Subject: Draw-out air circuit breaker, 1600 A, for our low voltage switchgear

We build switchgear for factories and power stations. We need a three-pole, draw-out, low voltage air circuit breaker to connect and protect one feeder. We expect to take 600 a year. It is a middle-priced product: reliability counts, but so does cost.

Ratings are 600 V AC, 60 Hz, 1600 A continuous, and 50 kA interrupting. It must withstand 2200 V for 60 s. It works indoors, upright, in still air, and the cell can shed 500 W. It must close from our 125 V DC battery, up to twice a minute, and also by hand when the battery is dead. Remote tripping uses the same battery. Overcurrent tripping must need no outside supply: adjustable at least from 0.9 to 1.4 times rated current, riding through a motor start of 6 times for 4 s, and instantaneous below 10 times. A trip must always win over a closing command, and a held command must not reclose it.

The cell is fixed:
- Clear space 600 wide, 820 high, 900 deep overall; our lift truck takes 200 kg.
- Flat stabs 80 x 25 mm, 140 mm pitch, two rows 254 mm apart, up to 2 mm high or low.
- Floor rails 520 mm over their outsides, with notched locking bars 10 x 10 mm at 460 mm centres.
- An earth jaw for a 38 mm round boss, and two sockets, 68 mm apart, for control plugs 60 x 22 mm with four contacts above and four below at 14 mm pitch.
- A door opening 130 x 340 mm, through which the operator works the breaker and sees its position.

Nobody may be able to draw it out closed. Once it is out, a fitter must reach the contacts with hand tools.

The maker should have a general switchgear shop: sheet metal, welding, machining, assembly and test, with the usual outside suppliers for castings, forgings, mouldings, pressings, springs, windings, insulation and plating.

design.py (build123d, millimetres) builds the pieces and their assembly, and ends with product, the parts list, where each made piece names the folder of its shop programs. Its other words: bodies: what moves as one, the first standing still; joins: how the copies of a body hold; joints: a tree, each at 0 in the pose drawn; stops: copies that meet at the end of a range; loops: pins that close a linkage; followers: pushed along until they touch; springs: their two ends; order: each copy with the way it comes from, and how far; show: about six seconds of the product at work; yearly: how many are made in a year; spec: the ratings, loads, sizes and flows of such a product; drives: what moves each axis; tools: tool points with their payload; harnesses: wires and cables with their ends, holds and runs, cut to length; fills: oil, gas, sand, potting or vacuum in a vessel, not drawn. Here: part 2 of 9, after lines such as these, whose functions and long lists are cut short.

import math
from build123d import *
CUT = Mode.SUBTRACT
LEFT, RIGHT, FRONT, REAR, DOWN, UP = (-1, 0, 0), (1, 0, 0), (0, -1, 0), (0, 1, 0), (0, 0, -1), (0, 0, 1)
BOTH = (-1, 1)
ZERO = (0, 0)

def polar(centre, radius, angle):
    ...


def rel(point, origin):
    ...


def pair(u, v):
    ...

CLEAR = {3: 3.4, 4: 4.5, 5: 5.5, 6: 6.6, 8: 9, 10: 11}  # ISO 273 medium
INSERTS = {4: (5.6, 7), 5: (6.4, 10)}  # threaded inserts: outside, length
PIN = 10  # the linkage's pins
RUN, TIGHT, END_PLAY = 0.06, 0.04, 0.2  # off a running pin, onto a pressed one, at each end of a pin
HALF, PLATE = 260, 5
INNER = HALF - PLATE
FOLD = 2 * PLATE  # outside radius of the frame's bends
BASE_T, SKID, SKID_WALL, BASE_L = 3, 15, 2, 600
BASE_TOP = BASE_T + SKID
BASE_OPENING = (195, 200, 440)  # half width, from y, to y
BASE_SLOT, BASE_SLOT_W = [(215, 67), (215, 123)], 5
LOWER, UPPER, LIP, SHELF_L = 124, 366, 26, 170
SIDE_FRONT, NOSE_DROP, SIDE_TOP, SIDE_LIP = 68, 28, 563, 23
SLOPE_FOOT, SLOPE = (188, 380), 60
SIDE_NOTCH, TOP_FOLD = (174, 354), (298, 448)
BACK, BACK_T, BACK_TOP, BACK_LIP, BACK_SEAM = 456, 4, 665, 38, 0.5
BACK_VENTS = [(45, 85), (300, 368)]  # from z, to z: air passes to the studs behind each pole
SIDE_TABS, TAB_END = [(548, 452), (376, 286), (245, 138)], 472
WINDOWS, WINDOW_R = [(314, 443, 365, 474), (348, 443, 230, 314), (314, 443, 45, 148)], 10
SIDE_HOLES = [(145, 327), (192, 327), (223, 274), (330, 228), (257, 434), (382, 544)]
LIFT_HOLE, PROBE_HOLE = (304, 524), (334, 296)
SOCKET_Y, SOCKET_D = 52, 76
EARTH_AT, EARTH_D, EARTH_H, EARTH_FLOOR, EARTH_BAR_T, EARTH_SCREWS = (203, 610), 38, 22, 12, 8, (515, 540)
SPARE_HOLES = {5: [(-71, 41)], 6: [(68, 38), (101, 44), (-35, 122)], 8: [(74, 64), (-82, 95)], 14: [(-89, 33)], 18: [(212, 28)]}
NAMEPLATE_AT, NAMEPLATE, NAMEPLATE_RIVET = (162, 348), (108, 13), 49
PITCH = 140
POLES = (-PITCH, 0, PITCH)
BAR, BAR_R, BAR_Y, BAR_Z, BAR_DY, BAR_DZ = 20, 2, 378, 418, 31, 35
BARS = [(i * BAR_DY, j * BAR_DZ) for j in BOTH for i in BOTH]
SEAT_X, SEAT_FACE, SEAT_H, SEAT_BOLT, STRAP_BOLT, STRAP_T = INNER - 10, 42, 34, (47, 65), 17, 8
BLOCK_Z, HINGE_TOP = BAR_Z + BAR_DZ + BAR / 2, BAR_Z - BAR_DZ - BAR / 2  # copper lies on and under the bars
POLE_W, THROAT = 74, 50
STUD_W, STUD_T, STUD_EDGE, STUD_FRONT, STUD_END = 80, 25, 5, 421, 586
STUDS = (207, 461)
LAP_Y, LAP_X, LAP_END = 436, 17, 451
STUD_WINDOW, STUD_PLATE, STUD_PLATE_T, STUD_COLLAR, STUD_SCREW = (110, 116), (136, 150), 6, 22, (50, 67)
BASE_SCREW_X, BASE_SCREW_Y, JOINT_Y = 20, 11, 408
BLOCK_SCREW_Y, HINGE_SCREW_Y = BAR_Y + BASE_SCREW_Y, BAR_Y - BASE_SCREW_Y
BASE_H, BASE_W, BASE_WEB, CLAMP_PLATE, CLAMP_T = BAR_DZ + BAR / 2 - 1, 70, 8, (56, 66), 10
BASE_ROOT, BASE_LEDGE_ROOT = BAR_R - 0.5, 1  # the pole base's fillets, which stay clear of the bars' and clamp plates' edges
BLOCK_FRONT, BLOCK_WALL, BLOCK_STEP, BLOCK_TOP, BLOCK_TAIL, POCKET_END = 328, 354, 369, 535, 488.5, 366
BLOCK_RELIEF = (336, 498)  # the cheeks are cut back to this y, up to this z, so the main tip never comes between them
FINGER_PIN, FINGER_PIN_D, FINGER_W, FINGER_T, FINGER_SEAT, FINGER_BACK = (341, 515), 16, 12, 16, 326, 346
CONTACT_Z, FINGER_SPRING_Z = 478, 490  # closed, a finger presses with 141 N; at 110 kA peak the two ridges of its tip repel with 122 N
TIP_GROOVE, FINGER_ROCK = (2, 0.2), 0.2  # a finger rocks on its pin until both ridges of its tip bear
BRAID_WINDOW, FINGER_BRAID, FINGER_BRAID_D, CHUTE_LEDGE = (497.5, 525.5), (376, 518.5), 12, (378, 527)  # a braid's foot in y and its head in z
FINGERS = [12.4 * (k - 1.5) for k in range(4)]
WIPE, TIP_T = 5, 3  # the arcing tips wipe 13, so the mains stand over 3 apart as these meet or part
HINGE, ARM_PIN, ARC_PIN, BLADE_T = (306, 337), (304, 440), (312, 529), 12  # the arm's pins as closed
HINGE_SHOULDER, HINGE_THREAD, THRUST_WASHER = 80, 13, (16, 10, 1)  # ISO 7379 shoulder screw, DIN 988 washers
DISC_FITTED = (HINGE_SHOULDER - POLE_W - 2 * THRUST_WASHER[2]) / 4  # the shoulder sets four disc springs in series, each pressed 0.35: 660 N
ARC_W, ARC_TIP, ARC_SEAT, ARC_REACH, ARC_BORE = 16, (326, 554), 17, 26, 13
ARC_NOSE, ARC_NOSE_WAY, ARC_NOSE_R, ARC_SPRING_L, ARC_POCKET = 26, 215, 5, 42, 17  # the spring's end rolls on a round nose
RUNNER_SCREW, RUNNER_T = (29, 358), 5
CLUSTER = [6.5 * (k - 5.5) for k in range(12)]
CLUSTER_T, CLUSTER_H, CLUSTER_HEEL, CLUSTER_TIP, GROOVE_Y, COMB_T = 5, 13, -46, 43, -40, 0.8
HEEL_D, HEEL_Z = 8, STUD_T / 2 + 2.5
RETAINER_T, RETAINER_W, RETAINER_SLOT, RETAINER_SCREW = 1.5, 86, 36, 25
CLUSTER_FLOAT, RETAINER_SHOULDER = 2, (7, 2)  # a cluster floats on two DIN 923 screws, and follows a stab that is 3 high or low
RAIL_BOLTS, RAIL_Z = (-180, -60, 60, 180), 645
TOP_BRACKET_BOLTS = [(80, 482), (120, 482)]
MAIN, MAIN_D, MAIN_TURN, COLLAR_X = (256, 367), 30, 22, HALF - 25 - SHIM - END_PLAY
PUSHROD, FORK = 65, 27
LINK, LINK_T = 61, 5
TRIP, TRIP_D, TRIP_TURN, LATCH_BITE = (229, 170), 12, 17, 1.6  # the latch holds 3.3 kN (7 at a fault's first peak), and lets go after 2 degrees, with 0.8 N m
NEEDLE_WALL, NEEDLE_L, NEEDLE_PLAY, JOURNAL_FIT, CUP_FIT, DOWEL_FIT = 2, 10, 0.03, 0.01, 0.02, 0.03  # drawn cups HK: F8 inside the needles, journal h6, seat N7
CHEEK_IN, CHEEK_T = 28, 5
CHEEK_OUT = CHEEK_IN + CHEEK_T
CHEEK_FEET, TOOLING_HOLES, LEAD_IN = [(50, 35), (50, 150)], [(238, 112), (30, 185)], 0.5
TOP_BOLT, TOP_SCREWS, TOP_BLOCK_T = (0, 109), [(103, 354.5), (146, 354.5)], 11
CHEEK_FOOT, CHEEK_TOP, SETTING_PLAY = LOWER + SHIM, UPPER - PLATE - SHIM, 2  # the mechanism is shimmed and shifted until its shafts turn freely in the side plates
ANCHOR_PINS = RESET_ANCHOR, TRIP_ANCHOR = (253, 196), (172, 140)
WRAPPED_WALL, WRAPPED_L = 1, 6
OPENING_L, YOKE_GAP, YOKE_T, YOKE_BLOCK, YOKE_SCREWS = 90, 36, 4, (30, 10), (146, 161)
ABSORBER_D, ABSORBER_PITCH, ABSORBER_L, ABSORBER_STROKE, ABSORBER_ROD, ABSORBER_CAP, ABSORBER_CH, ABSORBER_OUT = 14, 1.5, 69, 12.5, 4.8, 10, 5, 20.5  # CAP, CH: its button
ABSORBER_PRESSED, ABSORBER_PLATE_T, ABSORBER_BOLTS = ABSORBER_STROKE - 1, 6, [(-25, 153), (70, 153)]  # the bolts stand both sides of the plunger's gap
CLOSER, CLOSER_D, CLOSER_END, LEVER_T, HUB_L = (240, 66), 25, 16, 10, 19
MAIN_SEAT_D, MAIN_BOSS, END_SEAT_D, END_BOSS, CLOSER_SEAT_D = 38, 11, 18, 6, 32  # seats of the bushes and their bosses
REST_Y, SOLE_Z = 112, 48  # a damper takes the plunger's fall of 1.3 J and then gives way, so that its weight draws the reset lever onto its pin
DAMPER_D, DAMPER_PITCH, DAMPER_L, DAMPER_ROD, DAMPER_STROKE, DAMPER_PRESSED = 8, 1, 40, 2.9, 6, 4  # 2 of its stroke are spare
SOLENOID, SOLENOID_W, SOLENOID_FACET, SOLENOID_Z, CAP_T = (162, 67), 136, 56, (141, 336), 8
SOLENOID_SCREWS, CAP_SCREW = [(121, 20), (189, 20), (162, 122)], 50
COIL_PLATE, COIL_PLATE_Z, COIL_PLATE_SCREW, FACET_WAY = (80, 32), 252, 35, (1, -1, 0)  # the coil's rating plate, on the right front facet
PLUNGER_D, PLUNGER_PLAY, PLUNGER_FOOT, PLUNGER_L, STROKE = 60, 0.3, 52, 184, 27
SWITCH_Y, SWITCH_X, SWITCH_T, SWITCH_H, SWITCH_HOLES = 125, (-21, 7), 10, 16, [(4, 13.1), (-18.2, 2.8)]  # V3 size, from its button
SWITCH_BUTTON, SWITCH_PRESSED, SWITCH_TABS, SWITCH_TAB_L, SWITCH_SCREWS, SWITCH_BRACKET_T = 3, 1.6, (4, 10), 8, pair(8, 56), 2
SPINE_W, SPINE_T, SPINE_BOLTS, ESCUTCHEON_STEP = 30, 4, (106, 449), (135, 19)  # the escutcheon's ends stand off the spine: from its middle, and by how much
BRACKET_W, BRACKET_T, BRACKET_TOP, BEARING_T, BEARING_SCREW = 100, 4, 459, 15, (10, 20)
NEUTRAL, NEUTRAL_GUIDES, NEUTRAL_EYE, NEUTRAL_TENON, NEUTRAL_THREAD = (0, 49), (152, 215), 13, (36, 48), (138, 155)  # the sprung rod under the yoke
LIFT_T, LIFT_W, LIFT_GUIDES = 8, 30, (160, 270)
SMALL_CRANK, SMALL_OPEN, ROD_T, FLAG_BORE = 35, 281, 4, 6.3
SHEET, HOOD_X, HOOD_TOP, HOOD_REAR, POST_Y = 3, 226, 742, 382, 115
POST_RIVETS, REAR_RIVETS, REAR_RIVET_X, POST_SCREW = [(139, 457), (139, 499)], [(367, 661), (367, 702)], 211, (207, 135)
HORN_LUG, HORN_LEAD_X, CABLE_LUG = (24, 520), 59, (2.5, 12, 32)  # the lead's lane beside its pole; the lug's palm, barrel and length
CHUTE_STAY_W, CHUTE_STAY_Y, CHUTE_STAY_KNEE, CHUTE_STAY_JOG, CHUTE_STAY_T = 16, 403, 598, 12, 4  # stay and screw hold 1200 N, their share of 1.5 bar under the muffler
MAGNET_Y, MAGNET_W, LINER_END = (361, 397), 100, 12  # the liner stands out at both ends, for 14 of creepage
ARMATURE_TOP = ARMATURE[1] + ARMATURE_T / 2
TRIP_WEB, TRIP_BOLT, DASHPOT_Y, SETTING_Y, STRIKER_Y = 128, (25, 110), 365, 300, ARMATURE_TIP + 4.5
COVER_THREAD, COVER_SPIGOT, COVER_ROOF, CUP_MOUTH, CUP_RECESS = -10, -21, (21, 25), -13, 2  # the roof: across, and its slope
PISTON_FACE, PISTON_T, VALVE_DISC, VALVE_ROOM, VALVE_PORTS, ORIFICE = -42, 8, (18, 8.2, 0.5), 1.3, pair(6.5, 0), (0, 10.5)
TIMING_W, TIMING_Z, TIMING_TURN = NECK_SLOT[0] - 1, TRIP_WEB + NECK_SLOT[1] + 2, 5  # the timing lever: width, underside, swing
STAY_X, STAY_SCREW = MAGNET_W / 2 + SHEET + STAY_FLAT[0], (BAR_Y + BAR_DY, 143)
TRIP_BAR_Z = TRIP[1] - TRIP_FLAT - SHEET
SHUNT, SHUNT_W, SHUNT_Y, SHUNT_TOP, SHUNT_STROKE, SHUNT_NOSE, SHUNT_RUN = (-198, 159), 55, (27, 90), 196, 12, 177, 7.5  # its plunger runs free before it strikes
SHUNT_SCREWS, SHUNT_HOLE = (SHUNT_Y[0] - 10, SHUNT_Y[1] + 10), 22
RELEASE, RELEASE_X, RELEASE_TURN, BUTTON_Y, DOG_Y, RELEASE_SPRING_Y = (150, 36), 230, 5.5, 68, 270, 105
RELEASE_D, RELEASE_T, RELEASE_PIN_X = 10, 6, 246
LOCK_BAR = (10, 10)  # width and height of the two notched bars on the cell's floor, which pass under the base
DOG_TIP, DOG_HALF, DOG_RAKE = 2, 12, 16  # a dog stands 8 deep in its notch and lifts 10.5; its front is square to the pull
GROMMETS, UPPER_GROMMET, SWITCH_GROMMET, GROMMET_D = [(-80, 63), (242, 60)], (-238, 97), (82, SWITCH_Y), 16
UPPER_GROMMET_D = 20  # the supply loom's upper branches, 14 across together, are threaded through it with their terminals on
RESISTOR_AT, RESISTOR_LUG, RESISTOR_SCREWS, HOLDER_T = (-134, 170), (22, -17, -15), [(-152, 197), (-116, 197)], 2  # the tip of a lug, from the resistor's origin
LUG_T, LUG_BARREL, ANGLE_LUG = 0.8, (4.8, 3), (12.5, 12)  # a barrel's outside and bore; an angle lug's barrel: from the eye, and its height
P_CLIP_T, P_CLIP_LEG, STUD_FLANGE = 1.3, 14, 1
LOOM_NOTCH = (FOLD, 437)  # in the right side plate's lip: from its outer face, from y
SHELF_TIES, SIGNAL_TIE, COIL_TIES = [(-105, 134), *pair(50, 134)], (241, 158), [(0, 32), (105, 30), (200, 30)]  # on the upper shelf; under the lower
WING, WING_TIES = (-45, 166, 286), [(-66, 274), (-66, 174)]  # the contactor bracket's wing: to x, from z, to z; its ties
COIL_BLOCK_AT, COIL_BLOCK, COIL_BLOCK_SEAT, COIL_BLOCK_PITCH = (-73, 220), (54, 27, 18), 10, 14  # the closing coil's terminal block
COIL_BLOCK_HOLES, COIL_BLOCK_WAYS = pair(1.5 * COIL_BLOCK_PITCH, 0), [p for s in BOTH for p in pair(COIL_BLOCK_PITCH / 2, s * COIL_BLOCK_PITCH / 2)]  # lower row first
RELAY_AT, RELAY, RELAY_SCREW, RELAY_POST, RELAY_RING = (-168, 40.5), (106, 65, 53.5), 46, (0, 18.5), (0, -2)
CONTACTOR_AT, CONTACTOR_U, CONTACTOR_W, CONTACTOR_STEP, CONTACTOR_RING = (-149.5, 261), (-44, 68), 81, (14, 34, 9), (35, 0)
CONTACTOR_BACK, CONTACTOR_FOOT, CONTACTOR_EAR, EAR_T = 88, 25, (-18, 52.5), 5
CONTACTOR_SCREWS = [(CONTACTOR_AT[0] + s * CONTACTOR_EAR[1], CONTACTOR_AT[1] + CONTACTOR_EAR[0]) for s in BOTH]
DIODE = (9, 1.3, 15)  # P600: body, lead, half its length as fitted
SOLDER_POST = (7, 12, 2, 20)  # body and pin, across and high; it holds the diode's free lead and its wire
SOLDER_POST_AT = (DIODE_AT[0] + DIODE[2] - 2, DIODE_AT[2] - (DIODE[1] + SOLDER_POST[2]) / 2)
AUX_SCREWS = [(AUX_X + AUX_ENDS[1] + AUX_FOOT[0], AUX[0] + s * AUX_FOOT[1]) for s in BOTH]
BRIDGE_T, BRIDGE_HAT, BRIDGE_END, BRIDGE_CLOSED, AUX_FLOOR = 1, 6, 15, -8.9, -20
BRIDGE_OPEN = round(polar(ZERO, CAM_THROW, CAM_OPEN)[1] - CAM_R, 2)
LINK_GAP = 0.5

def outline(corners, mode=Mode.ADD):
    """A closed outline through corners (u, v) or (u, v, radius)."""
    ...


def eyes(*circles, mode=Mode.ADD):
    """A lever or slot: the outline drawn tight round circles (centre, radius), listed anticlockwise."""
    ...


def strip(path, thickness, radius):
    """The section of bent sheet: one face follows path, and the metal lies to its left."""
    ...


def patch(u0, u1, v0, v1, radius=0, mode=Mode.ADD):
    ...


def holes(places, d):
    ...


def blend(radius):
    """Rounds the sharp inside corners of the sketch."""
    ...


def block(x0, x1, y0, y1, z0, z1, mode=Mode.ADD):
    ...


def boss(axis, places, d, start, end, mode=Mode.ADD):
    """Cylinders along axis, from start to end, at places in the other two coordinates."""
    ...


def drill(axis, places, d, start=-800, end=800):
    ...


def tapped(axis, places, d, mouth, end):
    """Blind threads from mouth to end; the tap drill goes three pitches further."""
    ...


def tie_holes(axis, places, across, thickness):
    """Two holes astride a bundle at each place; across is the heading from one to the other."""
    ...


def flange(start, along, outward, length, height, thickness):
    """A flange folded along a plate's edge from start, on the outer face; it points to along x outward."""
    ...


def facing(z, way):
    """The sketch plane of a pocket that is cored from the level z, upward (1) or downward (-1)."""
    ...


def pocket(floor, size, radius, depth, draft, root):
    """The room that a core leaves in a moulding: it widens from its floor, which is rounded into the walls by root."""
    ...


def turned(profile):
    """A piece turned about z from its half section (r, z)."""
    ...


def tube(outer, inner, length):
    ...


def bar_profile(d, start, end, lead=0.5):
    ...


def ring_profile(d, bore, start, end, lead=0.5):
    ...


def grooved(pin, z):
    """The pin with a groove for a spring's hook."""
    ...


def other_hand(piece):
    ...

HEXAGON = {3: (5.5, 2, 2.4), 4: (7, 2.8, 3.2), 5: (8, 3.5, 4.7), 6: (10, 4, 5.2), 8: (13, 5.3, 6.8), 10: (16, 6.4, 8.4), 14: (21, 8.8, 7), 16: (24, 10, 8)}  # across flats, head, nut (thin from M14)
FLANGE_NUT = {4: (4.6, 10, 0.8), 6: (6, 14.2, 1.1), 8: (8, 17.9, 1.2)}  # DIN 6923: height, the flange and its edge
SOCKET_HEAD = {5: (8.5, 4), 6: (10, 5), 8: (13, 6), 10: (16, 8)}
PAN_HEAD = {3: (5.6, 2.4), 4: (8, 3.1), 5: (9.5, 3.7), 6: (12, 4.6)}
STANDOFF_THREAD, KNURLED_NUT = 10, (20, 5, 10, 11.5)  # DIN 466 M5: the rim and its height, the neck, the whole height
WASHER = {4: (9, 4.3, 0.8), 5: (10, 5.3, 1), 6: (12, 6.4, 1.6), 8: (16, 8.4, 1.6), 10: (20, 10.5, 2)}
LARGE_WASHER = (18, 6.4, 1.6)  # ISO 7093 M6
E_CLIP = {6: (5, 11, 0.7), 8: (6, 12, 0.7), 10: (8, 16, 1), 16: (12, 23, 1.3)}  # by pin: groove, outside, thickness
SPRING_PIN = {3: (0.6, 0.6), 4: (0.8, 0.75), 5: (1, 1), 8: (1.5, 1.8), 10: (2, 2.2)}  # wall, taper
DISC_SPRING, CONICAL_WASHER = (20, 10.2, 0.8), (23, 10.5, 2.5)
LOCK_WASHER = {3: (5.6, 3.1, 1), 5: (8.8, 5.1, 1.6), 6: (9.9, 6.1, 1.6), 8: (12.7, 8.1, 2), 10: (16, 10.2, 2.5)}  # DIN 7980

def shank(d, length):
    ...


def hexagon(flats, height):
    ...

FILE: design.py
def make_flange_nut(d):
    (height, rim, edge), flats = FLANGE_NUT[d], HEXAGON[d][0]
    with BuildPart() as nut:  # without the teeth under its flange
        add([hexagon(flats, height), turned([(0, 0), (rim / 2, 0), (rim / 2, edge), (0, edge + 0.2 * rim)])])
        drill("z", [ZERO], d)
    return nut.part


def make_cap_screw(d, length):
    head, key = SOCKET_HEAD[d]
    with BuildPart() as screw:
        add([turned([(0, 0), (head / 2, 0), (head / 2, 0.9 * d), (head / 2 - 0.1 * d, d), (0, d)]), shank(d, length)])
        with BuildSketch(Plane.XY.offset(d)):
            RegularPolygon(key / 2, 6, major_radius=False)
        extrude(amount=-0.55 * d, mode=CUT)
    return screw.part


def make_pan_screw(d, length):
    head, height = PAN_HEAD[d]
    with BuildPart() as screw:
        add([turned([(0, 0), (head / 2, 0), (head / 2, height, 0.55 * height), (0, height)]), shank(d, length)])
        with Locations(Pos(0, 0, height), Pos(0, 0, height) * Rot(0, 0, 90)):
            Box(d, 0.2 * d, height, mode=CUT)
    return screw.part


def make_slotted_screw(d, length):
    head, height = PAN_HEAD[d][0], 0.6 * d
    with BuildPart() as screw:  # ISO 1580
        add([turned([(0, 0), (head / 2, 0), (head / 2, height, 0.6 * height), (0, height)]), shank(d, length)])
        block(-0.6, 0.6, -head, head, 0.55 * height, height, CUT)
    return screw.part


def make_hinge_bolt():
    with BuildPart() as screw:  # ISO 7379: the arm turns on its ground shoulder
        add([turned(bar_profile(16, 0, 7)), shank(8, HINGE_SHOULDER + HINGE_THREAD)])
        boss("z", [ZERO], PIN - 0.04, -HINGE_SHOULDER, 0)
        with BuildSketch(Plane.XY.offset(7)):
            RegularPolygon(2.5, 6, major_radius=False)
        extrude(amount=-4, mode=CUT)
    return screw.part


def make_retainer_screw():
    """DIN 923; origin under its shoulder."""
    d, length = RETAINER_SHOULDER
    with BuildPart() as screw:
        add([turned([(0, 0), (d / 2, 0), (d / 2, length), (5.5, length), (5.5, length + 2.7, 0.8), (0, length + 2.7)]), shank(5, 7)])
        block(-0.6, 0.6, -6, 6, length + 1.4, length + 2.7, CUT)
    return screw.part


def make_standoff(d, length, stud=0, deep=STANDOFF_THREAD):
    with BuildPart() as standoff:
        add(hexagon(HEXAGON[d][0], length))
        drill("z", [ZERO], d, length, length - deep)
        if stud:
            add(shank(d, stud))
        else:
            drill("z", [ZERO], d, 0, deep)
    return standoff.part


def make_knurled_nut():
    rim, rim_h, neck, height = KNURLED_NUT
    return turned([(2.5, 0), (neck / 2, 0), (neck / 2, height - rim_h), (rim / 2, height - rim_h), (rim / 2, height), (2.5, height)])


def make_o_ring(bore, cord):
    with BuildPart() as ring:
        Torus((bore + cord) / 2, cord / 2)
    return ring.part


def make_threaded_rod(d, length):
    return turned(bar_profile(d, -length, 0))


def make_rivet(d, grip):
    return turned([(0, -grip - 0.6 * d), (0.875 * d, -grip - 0.6 * d, 0.59 * d), (0.875 * d, -grip), (d / 2, -grip), (d / 2, 0), (0.875 * d, 0), (0.875 * d, 0.6 * d, 0.59 * d), (0, 0.6 * d)])


def make_e_clip(pin):
    groove, outside, thickness = E_CLIP[pin]
    with BuildPart() as clip:
        add(tube(outside, groove, thickness))
        block(0, outside, -0.36 * groove, 0.36 * groove, 0, thickness, CUT)
    return clip.part


def make_spring_pin(d, length):
    wall, taper = SPRING_PIN[d]
    with BuildPart() as pin:  # ISO 8752
        with Locations((0, 0, -length / 2)):
            Cylinder(d / 2, length)
            chamfer(pin.edges().filter_by(GeomType.CIRCLE), taper, 0.5 * wall)
            Cylinder(d / 2 - wall, length, mode=CUT)
        with Locations((0, -d / 2, -length / 2)):
            Box(0.12 * d, d, length, mode=CUT)
    return pin.part


def make_disc_spring():
    (outside, inside, thickness), height = DISC_SPRING, DISC_FITTED
    with BuildPart() as disc:  # DIN 2093, 1.35 high when free; drawn as pressed
        with BuildSketch(Plane.XZ):
            Polygon((outside / 2, 0), (outside / 2, thickness), (inside / 2, height), (inside / 2, height - thickness), align=None)
            fillet(vertices(), 0.12 * thickness)
        revolve(axis=Axis.Z)
    return disc.part


def make_lock_washer(d):
    outside, _, thickness = LOCK_WASHER[d]
    with BuildPart() as washer:
        add(tube(*LOCK_WASHER[d]))
        block(0, outside, -0.4, 0.4, 0, thickness, CUT)
    return washer.part


def make_grommet(d, wall):
    r = d / 2
    return turned([(r - 2, 2, 1), (r + 3, 2, 1), (r + 3, 0), (r, 0), (r, -wall), (r + 1.5, -wall), (r + 1.5, -wall - 2, 1), (r - 2, -wall - 2, 1)])


def make_wrapped_bush(bore, length=WRAPPED_L):
    return turned(ring_profile(bore + 2 * WRAPPED_WALL, bore, 0, length, 0.3))


def make_needle_bearing(shaft, length=NEEDLE_L):
    return turned(ring_profile(shaft + 2 * NEEDLE_WALL, shaft + NEEDLE_PLAY, 0, length, 0.4))


def make_absorber_body():
    high = (Align.CENTER, Align.CENTER, Align.MAX)
    with BuildPart() as body:
        Cylinder(ABSORBER_D / 2 - ABSORBER_PITCH, ABSORBER_L, align=high)
        with Locations((0, 0, -3)):
            Cylinder(ABSORBER_D / 2, ABSORBER_L - 3 - 0.4 * ABSORBER_D, align=high)
        with Locations((0, 0.37 * ABSORBER_D + 5, 0.3 * ABSORBER_D - ABSORBER_L), (0, -0.37 * ABSORBER_D - 5, 0.3 * ABSORBER_D - ABSORBER_L)):
            Box(ABSORBER_D, 10, ABSORBER_D, align=high, mode=Mode.SUBTRACT)  # spanner flats
        Cylinder(ABSORBER_ROD / 2 + 0.1, ABSORBER_STROKE + 2 * ABSORBER_ROD + 2, align=high, mode=Mode.SUBTRACT)
    return body.part


def make_absorber_rod():
    with BuildPart() as rod:
        with Locations((0, 0, -2 * ABSORBER_ROD)):
            Cylinder(ABSORBER_ROD / 2, ABSORBER_STROKE + 3 + 2 * ABSORBER_ROD, align=(Align.CENTER, Align.CENTER, Align.MIN))
        with Locations((0, 0, ABSORBER_STROKE + 3)):
            Cylinder(ABSORBER_CAP / 2, ABSORBER_CH, align=(Align.CENTER, Align.CENTER, Align.MIN))
        chamfer(rod.edges().group_by(Axis.Z)[-1], 0.3 * ABSORBER_CH)
    return rod.part


def make_diode():
    """Along x; its leads are cut short."""
    body, lead, reach = DIODE
    with BuildPart() as diode:
        boss("x", [ZERO], body, -body / 2, body / 2)
        boss("x", [ZERO], lead, -reach, reach)
    return diode.part


def make_insert(d):
    outside, length = INSERTS[d]
    return turned(ring_profile(outside, d, -length, 0, 0.3))


def make_damper_body():
    with BuildPart() as body:
        add(turned(bar_profile(DAMPER_D, -DAMPER_L, 0)))
        drill("z", [ZERO], DAMPER_ROD + 0.1, -3 * DAMPER_STROKE, 0)
    return body.part


def make_damper_rod():
    return turned(bar_profile(DAMPER_ROD, -3 * DAMPER_STROKE, 0, 0.3))


def make_cutoff_switch():
    """Origin where its button leaves the underside."""
    with BuildPart() as case:
        with BuildSketch(Plane.XZ):
            patch(*SWITCH_X, 0, SWITCH_H, 2.5)
            holes(SWITCH_HOLES, 3.1)
        extrude(amount=SWITCH_T / 2, both=True)
        drill("z", [ZERO], SWITCH_BUTTON + 0.1, 0, 2 * SWITCH_BUTTON)
        for z in SWITCH_TABS:
            block(SWITCH_X[0] - SWITCH_TAB_L, SWITCH_X[0], -2.4, 2.4, z - 0.25, z + 0.25)
    return case.part


def make_switch_button():
    return turned(bar_profile(SWITCH_BUTTON, -SWITCH_BUTTON, SWITCH_BUTTON, 0.2))


def make_solder_post():
    body, height, pin, reach = SOLDER_POST
    with BuildPart() as post:
        add([hexagon(body, height), shank(4, 5)])
        boss("z", [ZERO], pin, height, reach)
    return post.part


def make_weld_stud():
    return turned([(0, 0), (3.25, 0), (3.25, STUD_FLANGE), (2.5, STUD_FLANGE), (2.5, 9.5), (2, 10), (0, 10)])


def make_p_clip(d):
    """Origin under its screw hole; the loom runs along y."""
    r = d / 2 + P_CLIP_T
    with BuildPart() as clip:
        with BuildSketch(Plane.XZ):
            with Locations((-P_CLIP_LEG, r)):
                Circle(r)
            patch(-P_CLIP_LEG, 5, 0, 2 * P_CLIP_T)
            holes([(-P_CLIP_LEG, r)], d)
        extrude(amount=5, both=True)
        fillet(clip.edges().filter_by(Axis.Z).group_by(Axis.X)[-1], 4)
        drill("z", [ZERO], 5.3)
    return clip.part


def make_angle_lug():
    """Origin under its eye; the barrel stands up at -x."""
    (reach, height), (barrel, bore) = ANGLE_LUG, LUG_BARREL
    with BuildPart() as lug:
        with BuildSketch():
            eyes((ZERO, 4), ((-reach, 0), 2))
            holes([ZERO], 4.3)
        extrude(amount=LUG_T)
        with Locations((-reach, 0)):
            add(turned([(0, 0), (barrel / 2, 0, 1.5), (barrel / 2, height), (bore / 2, height), (bore / 2, height - 7), (0, height - 7)]))
    return lug.part


def make_terminal_block():
    """Two ways between barriers, each with two screws; origin in the middle of its back."""
    (length, width, height), (head, thick) = COIL_BLOCK, PAN_HEAD[4]
    with BuildPart() as unit:
        with BuildSketch():
            RectangleRounded(length, width, 2)
            holes(COIL_BLOCK_HOLES, CLEAR[4])
        extrude(amount=COIL_BLOCK_SEAT)
        with BuildSketch():
            with GridLocations(COIL_BLOCK_PITCH, 0, 3, 1):
                Rectangle(2, width)
        extrude(amount=height)
        boss("z", COIL_BLOCK_WAYS, head, COIL_BLOCK_SEAT, COIL_BLOCK_SEAT + thick)
        with Locations(*[(*p, COIL_BLOCK_SEAT + thick) for p in COIL_BLOCK_WAYS]):
            Box(head, 1.2, 2, mode=CUT)
    return unit.part


def make_cable_lug(d):
    """Origin under its eye; the barrel points to -x, and is crimped solid on the lead's strands."""
    palm, barrel, length = CABLE_LUG
    with BuildPart() as lug:
        with BuildSketch():
            eyes((ZERO, d + 0.5), ((-14, 0), 4))
            holes([ZERO], WASHER[d][1])
        extrude(amount=palm)
        boss("x", [(0, barrel / 2)], barrel - 0.2, -length, -12)
        drill("x", [(0, barrel / 2)], 8.2, -length, 1 - length)
    return lug.part


def make_bush(bore, outside, length, collar, collar_t):
    with BuildPart() as bush:
        boss("z", [ZERO], outside, collar_t - length, 0)
        boss("z", [ZERO], collar, 0, collar_t)
        drill("z", [ZERO], bore)
        rims = bush.edges().filter_by(GeomType.CIRCLE).group_by(Axis.Z)
        chamfer(rims[0] + rims[-1], 0.15 * collar_t)
    return bush.part


# ---------------------------------------------------------------- pins and coil springs
PIN_END, PIN_LEAD = 2, {6: 0, 8: 0.4, 10: 0.4, 16: 0.4}  # the head, and what lies beyond the groove; the chamfer that leads the shank in behind a deep groove
PINS = {  # diameter, width of what it passes through
    "Crank pin": (PIN, FORK), "Foot pin": (PIN, FORK + 2 * LINK_T + 1), "Reset pin": (PIN, 2 * CHEEK_OUT),
    "Cross pin": (8, 2 * CHEEK_OUT), "Pole pin": (PIN, POLE_W), "Link pin": (6, LEVER_T + ROD_T + LINK_GAP), "Guide pin": (PIN, CHEEK_T + END_PLAY + LIFT_T),
    "Armature pin": (6, MAGNET_W + 2 * SHEET), "Anchor pin": (8, 2 * CHEEK_OUT), "Finger pin": (FINGER_PIN_D, POLE_W),
}
PRESSED = {  # hole, length, lead-in
    "Crank stop": (8, 45, 0.8), "Lift stud": (12, 32, 1), "Plunger pin": (PIN, 50, 1), "Stop stud": (8, 20, 0.8), "Flag spindle": (6, 95, 0.25),
}
SHEAR_MODULUS = 81500  # of spring wire, N/mm2
SPRINGS = {  # wire, outside, active coils, free length, fitted length, ends
    "Opening spring": (3.5, 28, 12.5, 114, OPENING_L, "closed"), "Finger spring": (1.8, 10, 5, 22, POCKET_END - FINGER_BACK, "closed"), "Arcing spring": (2, 16, 9, 54, ARC_SPRING_L, "closed"),
    "Prop spring": (0.6, 6, 12, 30, 24, "closed"), "Reset spring": (1, 9, 22, 33, 44, "hooks"), "Latch spring": (0.8, 8, 20, 27, 34, "hooks"),
    "Handle spring": (3, 18, 10, 65, 51, "closed"),  # 340 N; it takes 2.1 J before the latch lets go, and the falling handle brings 1.4
    "Setting spring": (1, 10, 12, 45.5, 38, "closed"), "Dashpot spring": (1.4, 25, 4, 28, COVER_SPIGOT - PISTON_FACE, "closed"),
    "Instant spring": (2.2, 17, 7, 48.5, 30, "closed"),  # it gives at 195 N and the armature trips without the dashpot; its nut is set with 8 times the rated current flowing, and sealed
    "Shunt spring": (0.7, 9, 10, 36, 27, "closed"), "Release spring": (1, 12, 4, 20, 14, "closed"), "Relay spring": (0.6, 6, 10, 20, 13.5, "closed"), "Cutoff spring": (0.5, 6, 10, 20, 13.5, "closed"),
    "Make stage spring": (0.5, 5.5, 5, 14, BRIDGE_OPEN - BRIDGE_T - AUX_FLOOR, "closed"), "Break stage spring": (0.5, 5.5, 5, 14, BRIDGE_CLOSED - BRIDGE_T - AUX_FLOOR, "closed"),
}
SETTING_HEAD = TIMING_Z + SHEET + SPRINGS["Setting spring"][4] + WASHER[5][2]
INSTANT_TOP = ARMATURE_TOP + LARGE_WASHER[2] + SPRINGS["Instant spring"][4]
NEUTRAL_SEAT = NEUTRAL_GUIDES[0] + PLATE + SPRINGS["Handle spring"][4]
LATCH_HOOK = rel((TRIP_ANCHOR[0] + 8 + SPRINGS["Latch spring"][4], TRIP_ANCHOR[1]), TRIP)


def make_pin(name):
    """A headed pin with a groove for a DIN 6799 clip; its middle is the origin and the head points to +z."""
    d, width = PINS[name]
    groove, _, thickness = E_CLIP[d]
    r, top, lead = (d - RUN) / 2, width / 2 + END_PLAY, PIN_LEAD[d]
    low = -top - thickness - 0.05
    end = low - PIN_END
    return turned([(0, end), (r - 0.5, end), (r, end + 0.5), (r, low), (groove / 2, low), (groove / 2, -top), (r - lead, -top), (r, lead - top),
                   (r, top), (d / 2 + 2, top), (d / 2 + 2, top + PIN_END), (0, top + PIN_END)])


def make_pressed_pin(name):
    d, length, lead = PRESSED[name]
    return turned(bar_profile(d + TIGHT, 0, length, lead))


def make_anchor_pin():
    return grooved(make_pin("Anchor pin"), 0)


def make_spring(name):
    wire, outside, _, _, fitted, _ = SPRINGS[name]
    return tube(outside, outside - 2 * wire, fitted)


# ---------------------------------------------------------------- frame
def side_plate(closer_hole):
    """The right-hand plate, its outer face at x = 0."""
    edge = SIDE_TOP - FOLD
    slope_l = (edge - SLOPE_FOOT[1]) / math.sin(math.radians(SLOPE))
    with BuildPart() as plate:
        with BuildSketch(Plane.YZ):
            tabs = [c for top, low in SIDE_TABS for c in [(BACK, top), (TAB_END, top, 3), (TAB_END, low, 3), (BACK, low)]]
            outline([(SIDE_FRONT, BASE_TOP), (SIDE_FRONT, LOWER - LIP - NOSE_DROP, 3), (0, LOWER - LIP, 3), (0, LOWER, FOLD), (SIDE_FRONT, LOWER, 3),
                     (SIDE_FRONT, UPPER - LIP - NOSE_DROP, 3), (0, UPPER - LIP, 3), (0, UPPER, FOLD), (SIDE_NOTCH[0], UPPER), SIDE_NOTCH, (SLOPE_FOOT[0], SIDE_NOTCH[1]),
                     SLOPE_FOOT, polar(SLOPE_FOOT, slope_l, SLOPE), (TOP_FOLD[1], edge), (TOP_FOLD[1], SIDE_TABS[0][0]), *tabs[1:], (BACK, BASE_TOP)])
            blend(2.5)
            for window in WINDOWS:
                patch(*window, WINDOW_R, CUT)
            holes([LIFT_HOLE], 40)
            holes([MAIN], MAIN_SEAT_D)
            holes([HINGE], 34)  # reaches the hinge bolts
            holes([TRIP], 32)
            holes([CLOSER], closer_hole)
            holes([PROBE_HOLE], 10)
            holes([RELEASE], RELEASE_D + 0.2)
            holes(SIDE_HOLES, 5)
            holes([(BAR_Y + i * SEAT_BOLT[0], BAR_Z + j * SEAT_BOLT[1]) for i in BOTH for j in BOTH], CLEAR[8])
        extrude(amount=-PLATE)
        flange((0, TOP_FOLD[1], edge), FRONT, UP, TOP_FOLD[1] - TOP_FOLD[0], SIDE_LIP, PLATE)
        flange((0, *polar(SLOPE_FOOT, slope_l, SLOPE)), (0, *polar(ZERO, -1, SLOPE)), (0, *polar(ZERO, 1, SLOPE + 90)), slope_l, SIDE_LIP, PLATE)
    return plate.part


def make_right_side_plate():
    with BuildPart() as plate:
        add(side_plate(END_SEAT_D))
        with BuildSketch(Plane.XY.offset(SIDE_TOP)):  # the signal loom passes
            patch(-2 * SIDE_LIP, -LOOM_NOTCH[0], LOOM_NOTCH[1], BACK, 5)
        extrude(amount=-PLATE, mode=CUT)
    return plate.part


def make_left_side_plate():
    return other_hand(side_plate(CLOSER_D + 3))  # the closing shaft goes in through it


def make_base():
    with BuildPart() as base:
        with BuildSketch(Plane.YZ):
            strip([(BASE_L, 0), (BASE_L, BASE_TOP), (0, BASE_TOP), (0, 0)], BASE_T, BASE_T)
        extrude(amount=HALF, both=True)
        with BuildSketch():
            patch(-BASE_OPENING[0], *BASE_OPENING, WINDOW_R)
            eyes(*((end, BASE_SLOT_W / 2) for end in BASE_SLOT))
            for s in BOTH:
                patch(s * RELEASE_X - 6, s * RELEASE_X + 6, DOG_Y - DOG_HALF - 2, DOG_Y + DOG_HALF + 5, 2)  # the dogs pass
                patch(s * RELEASE_X - LOCK_BAR[0] / 2 - 3, s * RELEASE_X + LOCK_BAR[0] / 2 + 3, BASE_L - 4 * BASE_T, BASE_L + 5, 2)  # the cell's locking bars pass
        extrude(amount=BASE_TOP, mode=CUT)
        drill("z", [(0, SOCKET_Y)], 22)
        drill("z", [(0, REST_Y)], CLEAR[8])
        drill("z", [(124, 32), (183, 32), *pair(221, 32), (126, 568)], 6)
        drill("z", [(EARTH_AT[0], y) for y in EARTH_SCREWS], CLEAR[8])  # the earth bar's seat is masked from the paint and greased
    return base.part


def make_skid():
    with BuildPart() as skid:  # rides on the cell's rails
        with BuildSketch(Plane.XZ):
            RectangleRounded(SKID, SKID, 2 * SKID_WALL)
            RectangleRounded(SKID - 2 * SKID_WALL, SKID - 2 * SKID_WALL, SKID_WALL, mode=CUT)
        extrude(amount=BASE_L / 2 - 2 * BASE_T, both=True)
    return skid.part


def make_lever_socket():
    return turned([(11, 0), (SOCKET_D / 2, 0), (SOCKET_D / 2, 5, 2), (11, 5)])


def make_shaft_boss():
    return tube(54, MAIN_SEAT_D, MAIN_BOSS)


def make_end_boss():
    return tube(34, END_SEAT_D, END_BOSS)


def shelf():
    """A shelf's blank, its top at z = 0."""
    with BuildPart() as blank:
        with BuildSketch(Plane.YZ):
            strip([(SHELF_L, 0), (0, 0), (0, -LIP)], PLATE, PLATE)
        extrude(amount=INNER, both=True)
    return blank.part

def make_upper_shelf():
    with BuildPart() as piece:
        add(shelf())
        with BuildSketch():
            outline([(95, 136, 5), (95, 68, 5), (112, 54, 5), (132, 54, 5), (132, 136, 5)])  # the auxiliary switch's lever passes
        extrude(amount=-PLATE, mode=CUT)
        drill("z", SOLENOID_SCREWS, CLEAR[10])
        drill("z", [TOP_BOLT], CLEAR[10] + SETTING_PLAY)
        drill("z", [*pair(*BEARING_SCREW), *(p for y in YOKE_SCREWS for p in pair(PITCH, y))], CLEAR[6])
        drill("z", pair(*POST_SCREW), 5)
        drill("z", [UPPER_GROMMET], UPPER_GROMMET_D)
        drill("z", [SWITCH_GROMMET], GROMMET_D)
        tie_holes("z", SHELF_TIES, 90, PLATE)
        tie_holes("z", [SIGNAL_TIE], 0, PLATE)
        drill("z", [*AUX_SCREWS, *((RELAY_AT[0] + s * RELAY_SCREW, RELAY_AT[1]) for s in BOTH)], 5)
        for d, places in SPARE_HOLES.items():
            drill("z", places, d)
        drill("y", [(NAMEPLATE_AT[0] + s * NAMEPLATE_RIVET, NAMEPLATE_AT[1] - UPPER) for s in BOTH], 4, 0, PLATE)
    return piece.part


def make_lower_shelf():
    with BuildPart() as piece:
        add(shelf())
        with BuildSketch():  # the mechanism and the plunger pass
            patch(-CHEEK_IN - 3, CHEEK_IN + 3, 46, SHELF_L + 10, 5)
            with Locations(SOLENOID):
                Circle(PLUNGER_D / 2 + 3)
            patch(SOLENOID[0] - PLUNGER_D / 2 - 3, SOLENOID[0] + PLUNGER_D / 2 + 3, SOLENOID[1], SHELF_L)
        extrude(amount=-PLATE, mode=CUT)
        drill("z", [p for foot in CHEEK_FEET for p in pair(*foot)], CLEAR[8] + SETTING_PLAY)
        drill("z", [p for x, y in ABSORBER_BOLTS for p in pair(PITCH + x, y)], CLEAR[6])
        drill("z", [(SHUNT[0], y) for y in SHUNT_SCREWS], 5)
        drill("z", [(-127, 20)], 6)
        drill("y", [(0, SPINE_BOLTS[0] - LOWER)], CLEAR[6], 0, PLATE)
        drill("z", [*GROMMETS, SWITCH_GROMMET], GROMMET_D)
        tie_holes("z", COIL_TIES, 90, PLATE)
    return piece.part


def make_back_panel():
    fold = 2 * BACK_T
    edge = BACK_TOP - fold
    with BuildPart() as panel:
        with BuildSketch(Plane.XY.offset(BASE_TOP)):
            strip([(-INNER, BACK_LIP), (-INNER, 0), (INNER, 0), (INNER, BACK_LIP)], BACK_T, BACK_T)
        extrude(amount=edge - BASE_TOP)
        flange((INNER - fold - 2, 0, edge), LEFT, UP, 2 * (INNER - fold - 2), BACK_LIP, BACK_T)
        block(-INNER, INNER, fold, BACK_LIP, BACK_TOP - BACK_T, BACK_TOP)
        for s in BOTH:
            block(s * INNER, s * (INNER - BACK_T), fold, BACK_LIP, edge, BACK_TOP - BACK_T - BACK_SEAM)
        with BuildSketch(Plane.XZ):
            with Locations(*[(x, z) for x in POLES for z in STUDS]):
                RectangleRounded(*STUD_WINDOW, WINDOW_R)
            with Locations(*[(0, z) for z in STUDS]):
                Rectangle(2 * PITCH, 6)  # no steel closes round one phase
            for low, top in BACK_VENTS:
                with Locations(*[(x, (low + top) / 2) for x in POLES]):
                    RectangleRounded(STUD_WINDOW[0], top - low, WINDOW_R)
        extrude(amount=-BACK_T, mode=CUT)
        drill("y", [(x + i * STUD_SCREW[0], z + j * STUD_SCREW[1]) for x in POLES for z in STUDS for i in BOTH for j in BOTH], CLEAR[6], 0, BACK_T)
        drill("y", [(x + u, z) for x in POLES for u, z in pair(*TRIP_BOLT)], CLEAR[8], 0, BACK_T)
        drill("y", [(x, RAIL_Z) for x in RAIL_BOLTS], CLEAR[6], 0, BACK_T)
        drill("z", [(x, y - BACK) for x, y in TOP_BRACKET_BOLTS], CLEAR[6], edge, BACK_TOP)
    return panel.part


def make_trip_hanger():
    y, z = rel((SHELF_L, LOWER), TRIP)
    with BuildPart() as hanger:
        with BuildSketch(Plane.YZ):
            outline([(y - 40, z), (y, z), (14, -14, 8), (14, 14, 8), (-10, 14, 8), (y - 40, z + 12, 5)])
            holes([ZERO], TRIP_D + 3)  # it stands clear of the shaft, which runs in the cheeks, and catches it under a blow
        extrude(amount=PLATE / 2, both=True)
    return hanger.part


def make_contactor_bracket():
    y = CONTACTOR_BACK
    with BuildPart() as bracket:
        with BuildSketch(Plane.YZ.offset(-210)):
            strip([(y + 28, UPPER - PLATE), (y, UPPER - PLATE), (y, 144)], SHEET, SHEET)
        extrude(amount=122)
        with BuildSketch(Plane.XZ.offset(-y)):
            patch(-220, -166, 130, 205, 5)  # clears the shunt trip
        extrude(amount=-SHEET, mode=CUT)
        with BuildSketch(Plane.XZ.offset(-y)):
            patch(CONTACTOR_AT[0], *WING, 5)
        extrude(amount=-SHEET)
        drill("y", CONTACTOR_SCREWS + RESISTOR_SCREWS, CLEAR[5])
        drill("y", [SOLDER_POST_AT, *((COIL_BLOCK_AT[0] + u, COIL_BLOCK_AT[1] + v) for u, v in COIL_BLOCK_HOLES)], 4)
        tie_holes("y", WING_TIES, 0, SHEET)
    return bracket.part


def make_coil_plate():
    with BuildPart() as plate:
        with BuildSketch():
            RectangleRounded(*COIL_PLATE, 2)
            holes(pair(COIL_PLATE_SCREW, 0), CLEAR[3])
        extrude(amount=1)
    return plate.part


def make_nameplate():
    with BuildPart() as plate:
        with BuildSketch(Plane.XZ):
            RectangleRounded(*NAMEPLATE, 2)
            holes(pair(NAMEPLATE_RIVET, 0), CLEAR[4])
        extrude(amount=1)
    return plate.part


def make_earth_bar():
    with BuildPart() as bar:
        with BuildSketch():
            eyes((ZERO, 12.5), ((0, EARTH_SCREWS[0] - EARTH_AT[1]), 12.5))
            holes([ZERO], 8)
            holes([(0, y - EARTH_AT[1]) for y in EARTH_SCREWS], CLEAR[8])
        extrude(amount=EARTH_BAR_T)
    return bar.part


def make_earth_contact():
    return turned([(CLEAR[8] / 2, 0), (EARTH_D / 2, 0), (EARTH_D / 2, EARTH_H, 3), (7, EARTH_H), (7, EARTH_FLOOR), (CLEAR[8] / 2, EARTH_FLOOR)])


# ---------------------------------------------------------------- draw-out release
def make_release_shaft():
    with BuildPart() as shaft:
        add(turned(bar_profile(RELEASE_D - RUN, -HALF, HALF)), rotation=(0, 90, 0))
        drill("z", pair(RELEASE_PIN_X, 0), 4)
    return shaft.part


def make_release_hub():
    """Origin on its pin."""
    with BuildPart() as hub:
        add(turned(ring_profile(20, RELEASE_D, RELEASE_X + RELEASE_T / 2 - RELEASE_PIN_X, INNER - 2 * END_PLAY - RELEASE_PIN_X)), rotation=(0, 90, 0))
        drill("z", [ZERO], 4)
    return hub.part


def release_lever(finger):
    """Its dog drops into a notch of the cell's locking bar, and rides on the bar between notches; on the left, a finger trips the breaker when the dog is half out."""
    toe, dog, seat = BUTTON_Y - RELEASE[0], DOG_Y - RELEASE[0], RELEASE_SPRING_Y - RELEASE[0]
    floor, top, tip = BASE_TOP - RELEASE[1], TRIP_BAR_Z - 2.5 - RELEASE[1], DOG_TIP - RELEASE[1]
    heel = floor + (8 - toe) * math.sin(math.radians(RELEASE_TURN))  # the toe meets the base
    throat, end = dog - DOG_HALF + (floor + 2 - tip) * math.tan(math.radians(DOG_RAKE)), dog + DOG_HALF + 16
    tail = [(130, 5, 5), (130, top - 8), (125, top), (120, top), (116, 5, 8)] if finger else [(dog, 5)]
    with BuildPart() as lever:
        with BuildSketch(Plane.YZ):
            outline([(toe - 8, heel), (toe + 8, heel), (seat - 10, -4), (seat - 3, -4), (seat - 3, -8), (seat + 3, -8), (seat + 3, -4), (seat + 10, -4), (-10, -10), (throat, floor + 2, 3), (dog - DOG_HALF, tip),
                     (dog + DOG_HALF, tip, 2), (dog + DOG_HALF, floor), (end, floor), (end, 5, 8), *tail, (8, 10), (seat, 10), (toe + 26, -2), (toe + 6, -2), (toe + 6, 6), (toe - 6, 6), (toe - 6, -2), (toe - 8, -2)])
            Circle(15)
            holes([ZERO], RELEASE_D + 0.2)
        extrude(amount=RELEASE_T / 2, both=True)
    return lever.part


def make_release_lever():
    return release_lever(False)


def make_interlock_lever():
    return release_lever(True)


def make_release_button():
    with BuildPart() as button:
        add(turned([(19.5, 0), (22, 0), (21.5, 11, 4), (0, 11), (0, 8.5), (19.1, 8.5, 1.5)]))
        with BuildSketch(facing(8.5, -1)):  # its socket on the lever's toe
            RectangleRounded(RELEASE_T + 4, 17.4, 2)
        extrude(amount=8.5, taper=1)
        fillet(button.edges().filter_by_position(Axis.Z, 8.4, 8.6).filter_by(lambda edge: edge.length < 20), 0.8)
        with BuildSketch():
            RectangleRounded(RELEASE_T + 0.3, 13.8, 0.8)
        extrude(amount=8.5, taper=0.7, mode=CUT)
        fillet(button.edges(Select.LAST).group_by(Axis.Z)[-1], 0.5)
    return button.part


# ---------------------------------------------------------------- pole supports
def make_pole_bar():
    with BuildPart() as bar:
        with BuildSketch(Plane.YZ):
            RectangleRounded(BAR, BAR, BAR_R)
        extrude(amount=INNER, both=True)
    return bar.part


def make_stay_bar():
    with BuildPart() as bar:
        add(make_pole_bar())
        drill("z", [(x + STAY_X, 0) for x in POLES], 8)
    return bar.part


def make_bar_seat():
    with BuildPart() as seat:
        with BuildSketch(Plane.YZ):
            patch(-57, 57, SEAT_FACE, SEAT_FACE + SEAT_H)
            with Locations(*pair(BAR_DY, BAR_DZ)):
                Rectangle(BAR + 0.4, BAR, mode=CUT)
            holes(pair(*SEAT_BOLT), 8)
        extrude(amount=INNER - SEAT_X, both=True)
        tapped("z", [(0, i * BAR_DY + j * STRAP_BOLT) for i in BOTH for j in BOTH], 6, SEAT_FACE, SEAT_FACE + 12)
    return seat.part


def make_bar_strap():
    with BuildPart() as strap:
        with BuildSketch():
            RectangleRounded(18, 50, 2)
            holes([(0, s * STRAP_BOLT) for s in BOTH], CLEAR[6])
        extrude(amount=STRAP_T)
    return strap.part


def make_bar_barrier():
    with BuildPart() as barrier:
        with BuildSketch(Plane.YZ):
            RectangleRounded(120, 104, WINDOW_R)
            with Locations(*BARS):
                RectangleRounded(BAR + 0.1, BAR + 0.1, BAR_R, mode=CUT)
        extrude(amount=SHEET / 2, both=True)
    return barrier.part


def make_pole_base():
    """It spaces the four bars, and houses the two clamp plates, with a web between them. No screw pulls on it.."""
    x, y, z, (width, length) = BASE_W / 2, BAR_DY - BAR / 2, BAR_DZ - BAR / 2, CLAMP_PLATE
    seat = z - CLAMP_T - 0.5
    with BuildPart() as base:
        for half, reach, height in ((x - 0.5, y + 0.3, BASE_H), (x, y + BAR, z)):
            with BuildSketch():
                patch(-half, half, -reach, reach, 3)
            extrude(amount=height, both=True, taper=1)
        fillet([edge for edge in base.edges().filter_by(Axis.X) if abs(edge.center().Y) < y + 1 and abs(edge.center().Z) < z + 1], BASE_ROOT)
        for s in BOTH:
            add(pocket(facing(s * seat, s), (width + 0.6, length + 0.6), 3, BASE_H, 1, BASE_LEDGE_ROOT), mode=CUT)
            add(pocket(facing(s * BASE_WEB / 2, s), (width - 4, length - 8), 5, seat, 1, BASE_WEB / 2), mode=CUT)
    return base.part


def make_clamp_plate():
    """Two screws, tightened to 15 N m, draw it and a copper block against a pair of pole bars, which are only squeezed.."""
    x, y = (size / 2 for size in CLAMP_PLATE)
    with BuildPart() as plate:
        with BuildSketch():
            outline([(12 - x, -y, 4), (x - 12, -y, 4), (x, 0, 10), (x, y, 4), (-x, y, 4), (-x, 0, 10)])
            holes(pair(BASE_SCREW_X, BASE_SCREW_Y), 8)
        extrude(amount=-CLAMP_T)
    return plate.part


def make_stud_plate():
    with BuildPart() as plate:
        with BuildSketch(Plane.XZ):
            RectangleRounded(*STUD_PLATE, 8)
        extrude(amount=STUD_PLATE_T, dir=REAR, taper=2)
        with BuildSketch(Plane.XZ.offset(-STUD_PLATE_T)):
            RectangleRounded(STUD_W + 14, STUD_T + 14, 6)
        extrude(amount=STUD_COLLAR, dir=REAR, taper=2)
        fillet(plate.faces().filter_by(Axis.Y).sort_by(Axis.Y)[1].inner_wires()[0].edges(), STUD_PLATE_T / 2)
        with BuildSketch(Plane.XZ):
            Rectangle(STUD_W + 1, STUD_T + 1)
        with BuildSketch(Plane.XZ.offset(-STUD_PLATE_T - STUD_COLLAR)):
            Rectangle(STUD_W + 0.3, STUD_T + 0.3)
        loft(mode=CUT)
        drill("y", [(i * STUD_SCREW[0], j * STUD_SCREW[1]) for i in BOTH for j in BOTH], CLEAR[6])
    return plate.part


# ---------------------------------------------------------------- current path
def make_stud():
    """Its outer end is the origin."""
    with BuildPart() as stud:
        with BuildSketch(Plane.YZ):
            outline([(STUD_FRONT - STUD_END, -STUD_T / 2), (0, -STUD_T / 2, STUD_EDGE), (0, STUD_T / 2, STUD_EDGE), (STUD_FRONT - STUD_END, STUD_T / 2)])
            holes([(GROOVE_Y, s * HEEL_Z) for s in BOTH], HEEL_D)  # the fingers' heels rock in these
        extrude(amount=STUD_W / 2, both=True)
        drill("z", pair(LAP_X, LAP_Y - STUD_END), 10)
        tapped("y", pair(RETAINER_SCREW, 0), 5, 0, -11)
    return stud.part


def make_cluster_finger():
    """Only its heel touches the stud; off the stab it rests in the retainer's slot."""
    low, top = STUD_T / 2 + CLUSTER_FLOAT, STUD_T / 2 + 1 + CLUSTER_H
    with BuildPart() as finger:
        with BuildSketch(Plane.YZ):
            outline([(CLUSTER_HEEL, low, 1), (22, low, 6), (30, low - 4, 6), (CLUSTER_TIP, top - 4, 2), (CLUSTER_TIP, top + 1, 2),
                     (28, top + 2, 10), (12, top), (CLUSTER_HEEL, top, 1)])
            with Locations((GROOVE_Y, HEEL_Z)):
                Circle(HEEL_D / 2)
            blend(1)
        extrude(amount=CLUSTER_T / 2, both=True)
    return finger.part


def make_retainer():
    knee, lean = 14, 118
    end = polar((0, knee), (RETAINER_SLOT - 0.1 - knee) / math.sin(math.radians(lean)), lean)
    slot = [*(polar(end, reach, lean - 90) for reach in (-2, 20)), *(polar((0, STUD_T / 2 + CLUSTER_FLOAT - 0.2), reach, (lean - 90) / 2) for reach in (10, -4))]
    with BuildPart() as retainer:
        with BuildSketch(Plane.YZ):
            strip([polar((0, knee), 31, lean), (0, knee), (0, -knee), polar((0, -knee), 31, -lean)], RETAINER_T, 21)
        extrude(amount=RETAINER_W / 2, both=True)
        with BuildSketch(*[Plane.YZ.offset(x) for x in CLUSTER]):
            for s in BOTH:
                outline([(y, s * z) for y, z in slot])
        extrude(amount=CLUSTER_T / 2 + 0.1, both=True, mode=CUT)
        with BuildSketch(Plane.XZ):
            with Locations(*pair(RETAINER_SCREW, 0)):
                SlotCenterToCenter(2 * CLUSTER_FLOAT - 0.2, RETAINER_SHOULDER[0] + 0.2, rotation=90)
        extrude(amount=2 * RETAINER_T, both=True, mode=CUT)
    return retainer.part


def make_comb_spring():
    """A leaf for each finger, which it presses on the stab with 18 N; the retainer holds its ridge down."""
    top = STUD_T / 2 + 1 + CLUSTER_H
    with BuildPart() as comb:
        with BuildSketch(Plane.YZ):
            strip([(CLUSTER_HEEL + 1, top), (-36, top), (-17, RETAINER_SLOT + 1.7), (-12, RETAINER_SLOT - 1.3), (-7, RETAINER_SLOT + 1.7), (8, top - 0.7), (12, top + 1.5)], COMB_T, 4 * COMB_T)
        extrude(amount=CLUSTER[-1] + 2.3, both=True)
        with Locations(*[((a + b) / 2, 0, top) for a, b in zip(CLUSTER, CLUSTER[1:])]):
            Box(1.9, 76, 40, mode=CUT)
    return comb.part


def make_fixed_block():
    """Origin on the finger pin."""
    y, z = FINGER_PIN
    lap = STUDS[1] + STUD_T / 2
    with BuildPart() as piece:
        with BuildSketch(Plane.YZ):
            with Locations((-y, -z)):
                outline([(BLOCK_FRONT, BLOCK_RELIEF[1]), BLOCK_RELIEF, (BLOCK_RELIEF[0], BLOCK_Z), (STUD_FRONT - 1, BLOCK_Z), (STUD_FRONT - 1, lap), (LAP_END, lap), (LAP_END, BLOCK_TAIL), (BLOCK_STEP, BLOCK_TAIL, 8.5),
                         (BLOCK_STEP, CHUTE_LEDGE[1], 8.5), CHUTE_LEDGE, (CHUTE_LEDGE[0], BLOCK_TOP), (BLOCK_FRONT, BLOCK_TOP)])
            holes([ZERO], FINGER_PIN_D)
        extrude(amount=POLE_W / 2, both=True)
        block(-THROAT / 2, THROAT / 2, -20, BLOCK_WALL - y, -60, 30, CUT)
        with BuildSketch(Plane.XZ):  # the fingers' braids pass
            patch(-THROAT / 2, THROAT / 2, *(level - z for level in BRAID_WINDOW), FINGER_BRAID_D / 2 + 0.5)
        extrude(amount=CHUTE_LEDGE[0] - y, dir=REAR, mode=CUT)
        drill("y", [(x, FINGER_SPRING_Z - z) for x in FINGERS], 10.5, 0, POCKET_END - y)
        drill("z", pair(BASE_SCREW_X, BLOCK_SCREW_Y - y), CLEAR[8])
        drill("z", pair(LAP_X, LAP_Y - y), CLEAR[10])
        tapped("z", pair(RUNNER_SCREW[0], RUNNER_SCREW[1] - y), 6, BLOCK_TOP - z, BLOCK_TOP - z - 13)
        tapped("z", [(0, CHUTE_STAY_Y - y)], 6, BLOCK_TAIL - z, BLOCK_TAIL - z - 15)
    return piece.part


def make_main_finger():
    """Origin on its pin."""
    (y, z), toe, front = FINGER_PIN, CONTACT_Z - 9, FINGER_BACK - FINGER_T
    with BuildPart() as finger:
        with BuildSketch(Plane.YZ):
            with Locations((-y, -z)):
                outline([(FINGER_SEAT, toe), (FINGER_BACK, toe), (FINGER_BACK, z - 14, 4), (BLOCK_WALL - 1, z - 6, 10), (BLOCK_WALL, z + 11), (BLOCK_WALL, z + 16), (front, z + 16, 6),
                         (front, CONTACT_Z + 16, 4), (FINGER_SEAT, CONTACT_Z + 8)])
            holes([ZERO], FINGER_PIN_D + FINGER_ROCK)
        extrude(amount=FINGER_W / 2, both=True)
    return finger.part


def contact_tip(width, height, crown):
    """Its back lies on y = 0 and it faces +y."""
    with BuildPart() as tip:
        with BuildSketch(Plane.YZ):
            with BuildLine():
                sides = Polyline((TIP_T - crown, height / 2), (0, height / 2), (0, -height / 2), (TIP_T - crown, -height / 2))
                ThreePointArc(sides @ 1, (TIP_T, 0), sides @ 0) if crown else Line(sides @ 1, sides @ 0)
            make_face()
        extrude(amount=width / 2, both=True)
    return tip.part


def ridged_tip(width, height, crown):
    """A groove parts its crown into two ridges, which share the current and so halve its repulsion."""
    groove, deep = TIP_GROOVE
    with BuildPart() as tip:
        add(contact_tip(width, height, crown))
        block(-groove / 2, groove / 2, TIP_T - crown - deep, TIP_T, -height / 2, height / 2, CUT)
    return tip.part


def make_finger_tip():
    return ridged_tip(FINGER_W, 12, 0.8)


def make_main_tip():
    return contact_tip(THROAT, 16, 0)


def make_arcing_tip():
    return ridged_tip(ARC_W, 16, 1.2)
